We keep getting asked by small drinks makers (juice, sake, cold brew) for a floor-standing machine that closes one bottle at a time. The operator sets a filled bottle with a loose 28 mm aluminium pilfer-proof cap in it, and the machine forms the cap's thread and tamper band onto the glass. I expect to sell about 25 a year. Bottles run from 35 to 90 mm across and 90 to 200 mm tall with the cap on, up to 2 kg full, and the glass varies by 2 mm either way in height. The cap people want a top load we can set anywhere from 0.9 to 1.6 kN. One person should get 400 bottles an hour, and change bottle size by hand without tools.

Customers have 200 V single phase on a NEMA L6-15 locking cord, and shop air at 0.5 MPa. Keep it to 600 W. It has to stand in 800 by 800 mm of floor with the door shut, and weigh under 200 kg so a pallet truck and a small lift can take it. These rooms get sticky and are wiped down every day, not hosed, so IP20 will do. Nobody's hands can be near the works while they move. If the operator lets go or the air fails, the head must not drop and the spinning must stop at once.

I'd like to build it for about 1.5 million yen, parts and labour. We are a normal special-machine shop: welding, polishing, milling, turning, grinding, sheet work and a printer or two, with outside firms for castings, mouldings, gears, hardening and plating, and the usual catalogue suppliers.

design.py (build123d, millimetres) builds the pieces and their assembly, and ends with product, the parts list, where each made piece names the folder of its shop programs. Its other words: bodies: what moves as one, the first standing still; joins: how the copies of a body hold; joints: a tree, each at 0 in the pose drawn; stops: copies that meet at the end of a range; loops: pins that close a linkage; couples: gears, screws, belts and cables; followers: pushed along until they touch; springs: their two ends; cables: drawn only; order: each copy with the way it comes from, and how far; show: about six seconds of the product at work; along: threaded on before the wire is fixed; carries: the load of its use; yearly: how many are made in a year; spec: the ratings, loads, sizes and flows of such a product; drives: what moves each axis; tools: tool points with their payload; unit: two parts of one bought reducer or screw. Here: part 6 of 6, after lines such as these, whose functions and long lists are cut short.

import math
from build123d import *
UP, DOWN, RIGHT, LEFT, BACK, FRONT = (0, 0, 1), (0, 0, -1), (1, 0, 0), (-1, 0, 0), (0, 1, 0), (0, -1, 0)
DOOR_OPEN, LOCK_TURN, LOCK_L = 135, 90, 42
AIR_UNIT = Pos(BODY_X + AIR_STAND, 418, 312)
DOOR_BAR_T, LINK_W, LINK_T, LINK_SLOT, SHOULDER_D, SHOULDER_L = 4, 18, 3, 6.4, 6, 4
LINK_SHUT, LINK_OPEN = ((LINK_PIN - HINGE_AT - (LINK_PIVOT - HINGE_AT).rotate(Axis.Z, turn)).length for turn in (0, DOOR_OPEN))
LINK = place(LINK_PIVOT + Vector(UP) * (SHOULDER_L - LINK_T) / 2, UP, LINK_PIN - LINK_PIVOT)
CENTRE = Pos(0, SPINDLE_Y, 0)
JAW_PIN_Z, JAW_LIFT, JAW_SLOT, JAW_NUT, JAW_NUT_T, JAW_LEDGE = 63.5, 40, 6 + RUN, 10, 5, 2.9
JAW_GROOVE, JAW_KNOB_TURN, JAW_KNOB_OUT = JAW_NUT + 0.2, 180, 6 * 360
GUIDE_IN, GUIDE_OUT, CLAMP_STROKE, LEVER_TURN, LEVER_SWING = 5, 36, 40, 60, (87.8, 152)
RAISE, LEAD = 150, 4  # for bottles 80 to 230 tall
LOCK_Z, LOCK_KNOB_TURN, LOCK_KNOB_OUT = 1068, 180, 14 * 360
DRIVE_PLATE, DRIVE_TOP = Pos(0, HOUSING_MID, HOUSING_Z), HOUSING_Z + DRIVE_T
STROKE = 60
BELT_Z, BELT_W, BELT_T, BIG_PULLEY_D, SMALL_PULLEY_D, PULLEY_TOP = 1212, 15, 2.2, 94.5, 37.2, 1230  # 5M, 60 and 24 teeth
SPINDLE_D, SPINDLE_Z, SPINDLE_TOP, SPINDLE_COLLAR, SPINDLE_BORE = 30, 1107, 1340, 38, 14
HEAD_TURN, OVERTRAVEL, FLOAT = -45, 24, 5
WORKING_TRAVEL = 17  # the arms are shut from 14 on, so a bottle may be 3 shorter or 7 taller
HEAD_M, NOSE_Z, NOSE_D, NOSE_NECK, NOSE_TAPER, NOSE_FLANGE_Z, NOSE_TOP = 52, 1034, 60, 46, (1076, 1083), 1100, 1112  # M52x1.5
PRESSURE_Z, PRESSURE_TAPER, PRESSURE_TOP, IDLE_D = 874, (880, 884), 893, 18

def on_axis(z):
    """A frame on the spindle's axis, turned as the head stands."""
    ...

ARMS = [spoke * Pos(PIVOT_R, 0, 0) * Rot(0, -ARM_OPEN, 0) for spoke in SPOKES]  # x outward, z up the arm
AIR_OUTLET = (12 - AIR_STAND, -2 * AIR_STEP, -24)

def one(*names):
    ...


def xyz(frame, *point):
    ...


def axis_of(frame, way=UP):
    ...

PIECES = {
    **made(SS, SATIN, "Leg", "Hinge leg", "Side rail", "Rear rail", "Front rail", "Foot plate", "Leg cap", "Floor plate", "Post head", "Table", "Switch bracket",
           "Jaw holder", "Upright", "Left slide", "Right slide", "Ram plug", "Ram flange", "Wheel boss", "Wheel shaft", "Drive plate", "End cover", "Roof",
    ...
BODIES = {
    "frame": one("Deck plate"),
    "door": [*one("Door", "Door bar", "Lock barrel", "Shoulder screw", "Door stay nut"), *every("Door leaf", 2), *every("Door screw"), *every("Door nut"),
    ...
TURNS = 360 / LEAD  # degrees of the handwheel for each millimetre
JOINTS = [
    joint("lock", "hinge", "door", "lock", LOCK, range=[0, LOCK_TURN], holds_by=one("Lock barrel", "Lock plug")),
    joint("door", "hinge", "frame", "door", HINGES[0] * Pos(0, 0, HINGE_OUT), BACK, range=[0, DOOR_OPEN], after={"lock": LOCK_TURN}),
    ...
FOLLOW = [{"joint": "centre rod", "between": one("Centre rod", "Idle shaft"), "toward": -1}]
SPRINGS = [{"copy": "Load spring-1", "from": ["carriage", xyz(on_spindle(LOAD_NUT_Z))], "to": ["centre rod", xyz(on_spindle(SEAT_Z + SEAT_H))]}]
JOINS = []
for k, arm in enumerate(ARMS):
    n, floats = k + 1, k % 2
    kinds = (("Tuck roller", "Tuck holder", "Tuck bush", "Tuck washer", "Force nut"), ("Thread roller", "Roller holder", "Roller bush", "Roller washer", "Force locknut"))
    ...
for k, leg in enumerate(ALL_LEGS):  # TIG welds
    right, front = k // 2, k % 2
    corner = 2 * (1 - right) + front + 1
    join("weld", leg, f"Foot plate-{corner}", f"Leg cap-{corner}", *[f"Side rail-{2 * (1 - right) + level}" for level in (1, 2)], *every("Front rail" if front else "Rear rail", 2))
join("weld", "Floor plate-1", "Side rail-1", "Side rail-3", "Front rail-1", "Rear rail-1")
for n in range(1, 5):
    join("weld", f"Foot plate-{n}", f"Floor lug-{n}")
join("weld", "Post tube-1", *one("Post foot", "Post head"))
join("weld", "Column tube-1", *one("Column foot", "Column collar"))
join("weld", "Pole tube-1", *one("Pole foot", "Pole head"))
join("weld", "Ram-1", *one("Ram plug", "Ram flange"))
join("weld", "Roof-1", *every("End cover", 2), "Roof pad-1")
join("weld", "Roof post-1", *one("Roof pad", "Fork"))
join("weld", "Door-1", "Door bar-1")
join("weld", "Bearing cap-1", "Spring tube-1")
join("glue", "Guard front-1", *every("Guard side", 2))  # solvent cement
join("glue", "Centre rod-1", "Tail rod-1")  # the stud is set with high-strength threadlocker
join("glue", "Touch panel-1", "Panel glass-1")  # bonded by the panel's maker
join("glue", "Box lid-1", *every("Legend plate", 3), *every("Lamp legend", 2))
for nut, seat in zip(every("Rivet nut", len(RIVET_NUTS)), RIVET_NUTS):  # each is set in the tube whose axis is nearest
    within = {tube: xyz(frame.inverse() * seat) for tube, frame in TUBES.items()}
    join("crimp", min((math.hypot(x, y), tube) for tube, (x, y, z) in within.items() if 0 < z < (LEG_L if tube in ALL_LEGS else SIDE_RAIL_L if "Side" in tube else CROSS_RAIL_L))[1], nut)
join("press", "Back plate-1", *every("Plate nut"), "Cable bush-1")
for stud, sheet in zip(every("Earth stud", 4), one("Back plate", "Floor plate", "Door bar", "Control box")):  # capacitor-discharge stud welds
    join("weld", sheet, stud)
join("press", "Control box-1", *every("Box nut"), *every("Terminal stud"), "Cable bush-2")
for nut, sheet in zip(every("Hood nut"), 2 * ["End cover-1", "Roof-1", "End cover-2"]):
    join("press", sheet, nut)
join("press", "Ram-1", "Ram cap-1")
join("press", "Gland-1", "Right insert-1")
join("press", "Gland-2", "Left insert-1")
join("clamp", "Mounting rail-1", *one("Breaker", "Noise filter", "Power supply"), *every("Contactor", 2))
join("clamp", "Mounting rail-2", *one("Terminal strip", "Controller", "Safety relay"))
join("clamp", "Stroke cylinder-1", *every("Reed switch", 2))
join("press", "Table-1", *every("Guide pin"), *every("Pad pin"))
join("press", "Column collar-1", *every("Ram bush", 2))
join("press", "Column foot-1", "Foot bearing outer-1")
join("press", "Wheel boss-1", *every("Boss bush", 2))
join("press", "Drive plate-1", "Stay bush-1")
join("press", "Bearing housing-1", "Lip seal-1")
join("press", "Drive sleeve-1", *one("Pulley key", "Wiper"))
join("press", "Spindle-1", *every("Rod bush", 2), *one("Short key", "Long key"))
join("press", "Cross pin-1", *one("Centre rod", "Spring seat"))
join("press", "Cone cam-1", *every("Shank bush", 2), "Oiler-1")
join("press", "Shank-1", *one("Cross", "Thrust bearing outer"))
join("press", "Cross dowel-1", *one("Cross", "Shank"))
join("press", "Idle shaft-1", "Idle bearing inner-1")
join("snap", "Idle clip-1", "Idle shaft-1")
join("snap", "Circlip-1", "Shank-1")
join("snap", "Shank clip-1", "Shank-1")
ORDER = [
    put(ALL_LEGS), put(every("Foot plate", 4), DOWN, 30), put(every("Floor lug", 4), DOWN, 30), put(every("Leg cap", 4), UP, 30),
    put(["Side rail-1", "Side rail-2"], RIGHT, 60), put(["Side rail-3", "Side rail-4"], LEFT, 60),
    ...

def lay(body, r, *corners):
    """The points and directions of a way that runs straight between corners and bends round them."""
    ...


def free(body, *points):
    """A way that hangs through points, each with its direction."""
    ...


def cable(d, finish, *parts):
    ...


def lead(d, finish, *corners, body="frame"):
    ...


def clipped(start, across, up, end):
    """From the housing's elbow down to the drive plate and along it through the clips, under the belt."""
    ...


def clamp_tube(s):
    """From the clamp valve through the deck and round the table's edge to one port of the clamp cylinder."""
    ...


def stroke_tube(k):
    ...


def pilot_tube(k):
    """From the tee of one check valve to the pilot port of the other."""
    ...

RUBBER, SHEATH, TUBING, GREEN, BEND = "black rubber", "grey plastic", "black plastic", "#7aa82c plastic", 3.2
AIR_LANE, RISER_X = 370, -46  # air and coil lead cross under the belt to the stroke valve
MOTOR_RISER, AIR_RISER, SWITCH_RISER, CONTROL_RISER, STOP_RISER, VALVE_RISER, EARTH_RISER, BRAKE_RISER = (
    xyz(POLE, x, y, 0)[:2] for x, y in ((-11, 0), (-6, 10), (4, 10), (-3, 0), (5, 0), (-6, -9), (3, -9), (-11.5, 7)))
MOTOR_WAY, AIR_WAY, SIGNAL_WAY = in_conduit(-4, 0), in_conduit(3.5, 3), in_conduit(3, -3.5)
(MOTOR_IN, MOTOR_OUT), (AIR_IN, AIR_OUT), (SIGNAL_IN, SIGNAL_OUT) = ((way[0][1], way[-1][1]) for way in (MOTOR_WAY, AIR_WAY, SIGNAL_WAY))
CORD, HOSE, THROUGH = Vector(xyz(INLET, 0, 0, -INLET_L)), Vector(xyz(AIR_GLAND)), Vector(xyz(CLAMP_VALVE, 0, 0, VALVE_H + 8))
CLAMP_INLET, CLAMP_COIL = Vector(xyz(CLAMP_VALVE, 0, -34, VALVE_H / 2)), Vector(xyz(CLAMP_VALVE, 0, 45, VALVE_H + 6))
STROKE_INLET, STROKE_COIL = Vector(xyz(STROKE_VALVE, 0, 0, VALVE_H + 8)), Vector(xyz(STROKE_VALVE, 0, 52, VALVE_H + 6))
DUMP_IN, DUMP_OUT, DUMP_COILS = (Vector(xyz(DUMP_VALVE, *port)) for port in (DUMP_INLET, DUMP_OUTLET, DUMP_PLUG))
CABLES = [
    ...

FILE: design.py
    cable(8, TUBING, free("frame", (xyz(AIR_UNIT, *AIR_OUTLET), DOWN), (HOSE + (32, 0, 78), (0.7, 0, -1)), (HOSE + (58, 0, 28), DOWN)),
          lay("frame", 26, HOSE + (30, 0, 0), HOSE - (90, 0, 0), DUMP_IN - (0, 70, 0), DUMP_IN)),
    lead(8, TUBING, DUMP_OUT, (CLAMP_INLET.X, CLAMP_INLET.Y, DUMP_OUT.Z), CLAMP_INLET),
    cable(6, TUBING, lay("frame", 19, THROUGH, THROUGH - (0, 50, 0), (*AIR_RISER, THROUGH.Z), (*AIR_RISER, AIR_IN.Z), AIR_IN - (70, 0, 0), AIR_IN)[:-1], AIR_WAY,
          lay("housing", 19, AIR_OUT, *clipped(AIR_OUT, -3.3, -2.8, AIR_LANE), (RISER_X, AIR_LANE, DRIVE_TOP + 7), (RISER_X, AIR_LANE, STROKE_INLET.Z + 40),
              STROKE_INLET + (0, 0, 40), STROKE_INLET)[1:]),
    clamp_tube(1), clamp_tube(-1), stroke_tube(0), stroke_tube(1), pilot_tube(0), pilot_tube(1),
]

GREATEST_THRUST = 2140  # N: 1720 from the load spring, and the cone's push while it shuts the arms
product = {
    "name": "Single-head roll-on bottle capper",
    "yearly": 25,
    "pieces": PIECES,
    "bodies": BODIES,
    "joins": JOINS,
    "joints": JOINTS,
    "stops": [{"joint": name, "at": at, "between": pair} for name, at, pair in (
        ("door", DOOR_OPEN, ["Door stay-1", "Shoulder screw-2"]), ("height", 0, one("Ram", "Wheel boss")), ("height", RAISE, one("Ram", "Wheel boss")),
        ("overtravel", 0, one("Shank clip", "Cone cam")), ("overtravel", OVERTRAVEL, one("Cross", "Cone cam")),
        *[(f"holder {n}", 0, [f"Setting screw-{n}", f"Lever-{n}"]) for n in range(1, len(ARMS) + 1)],
        *[(f"{side} jaw height", at, [f"Jaw holder-{n}", f"{stop}-{n}"]) for side, n in (("right", 1), ("left", 2)) for at, stop in ((0, "Jaw pin"), (JAW_LIFT, "Jaw knob"))],
        ("right guide", -GUIDE_IN, one("Right slide", "Guide pin")), ("right guide", GUIDE_OUT, one("Right slide", "Clamp lever")),
        ("left guide", -GUIDE_IN, ["Left slide-1", "Guide pin-2"]), ("left guide", GUIDE_OUT, ["Left slide-1", "Clamp lever-2"]),
        ("right lever", LEVER_SWING[0], one("Clamp lever", "Clamp cylinder")), ("left lever", LEVER_SWING[1], ["Clamp lever-2", "Upright-2"]))],
    "loops": [
        {"between": ["sleeve", "spindle"], "type": "slot", "at": xyz(CENTRE, SPINDLE_D / 2, 0, PULLEY_TOP), "axis": RIGHT, "along": UP},  # the long key sliding in its keyway
        {"between": ["door stay", "frame"], "type": "slot", "at": xyz(LINK, LINK_SHUT, 0, LINK_T / 2), "axis": UP, "along": axis_of(LINK, RIGHT)}],
    "couples": [
        {"follows": "lead screw", "drive": "handwheel", "ratio": 1, "between": ["Mitre wheel-2", "Mitre wheel-1"], "unit": True},
        {"follows": "height", "drive": "lead screw", "ratio": 1 / TURNS, "between": one("Lead nut", "Lead screw"), "unit": True},
        {"follows": "motor", "drive": "spindle", "between": one("Motor pulley", "Spindle pulley"), "belt": "Belt-1"}],
    "followers": FOLLOW,
    "springs": SPRINGS,
    "drives": [
        {"joint": "spindle", "by": one("Motor", "Motor rotor"), "rated": 6.3, "peak": 9.5, "speed": 3400, "brake": True},  # 2.7 N m at 1420 rpm, 2.5 to 1
        # At 0.5 and 0.6 MPa; past the guides' friction 2020 and 2400 N reach the spindle. Spring and cone ask 1470 N as set and 2140 N at the most.
        {"joint": "stroke", "by": one("Stroke cylinder", "Piston rod"), "rated": 2510, "peak": 3010, "speed": 100},  # without air both check valves shut and hold it
        {"joint": "clamp", "by": one("Clamp cylinder", "Clamp rod"), "rated": 56, "peak": 68, "speed": 150}],  # throttled on both exhausts: the jaw arrives with 0.006 J
    "tools": [{"on": "Pressure block-1", "at": xyz(on_axis(PRESSURE_Z)), "payload_kg": 2}],  # it only presses; the payload is a filled bottle
    "carries": [{"on": one("Table"), "newtons": GREATEST_THRUST + 20}],  # with a filled bottle
    "cables": CABLES,
    "order": ORDER,
    "show": [
        {"move": {"lock knob": LOCK_KNOB_TURN, "right jaw knob": JAW_KNOB_TURN, "left jaw knob": JAW_KNOB_TURN}, "seconds": 0.3},
        {"move": {"handwheel": 80 * TURNS, "right jaw height": JAW_LIFT, "left jaw height": JAW_LIFT}, "seconds": 1.2},
        {"move": {"handwheel": 0, "right jaw height": 0, "left jaw height": 0}, "seconds": 1},
        {"move": {"lock knob": 0, "right jaw knob": 0, "left jaw knob": 0, "clamp": CLAMP_STROKE}, "seconds": 0.5},
        {"light": True, "move": {"spindle": 360, "stroke": STROKE - WORKING_TRAVEL}, "seconds": 0.7, "steady": True},
        {"move": {"spindle": 630, "stroke": STROKE, "overtravel": WORKING_TRAVEL}, "seconds": 0.5, "steady": True},
        {"move": {"spindle": 1440, "roller 2.slide": FLOAT, "roller 4.slide": FLOAT}, "seconds": 1.3, "steady": True},
        {"move": {"spindle": 1710, "stroke": STROKE - WORKING_TRAVEL, "overtravel": 0, "roller 2.slide": 0, "roller 4.slide": 0}, "seconds": 0.5, "steady": True},
        {"move": {"spindle": 2160, "stroke": 0, "clamp": 0}, "seconds": 0.8}],
    "spec": {"grams": 160000, "volts": 200, "watts": 600, "ip": 20,
             "work": [{"drive": "handwheel", "by": "hand", "out": "height", "travel": RAISE}],
             "loads": [{"on": "Spindle nose-1", "newtons": GREATEST_THRUST, "way": UP, "at": xyz(on_axis(NOSE_Z))}]},
}
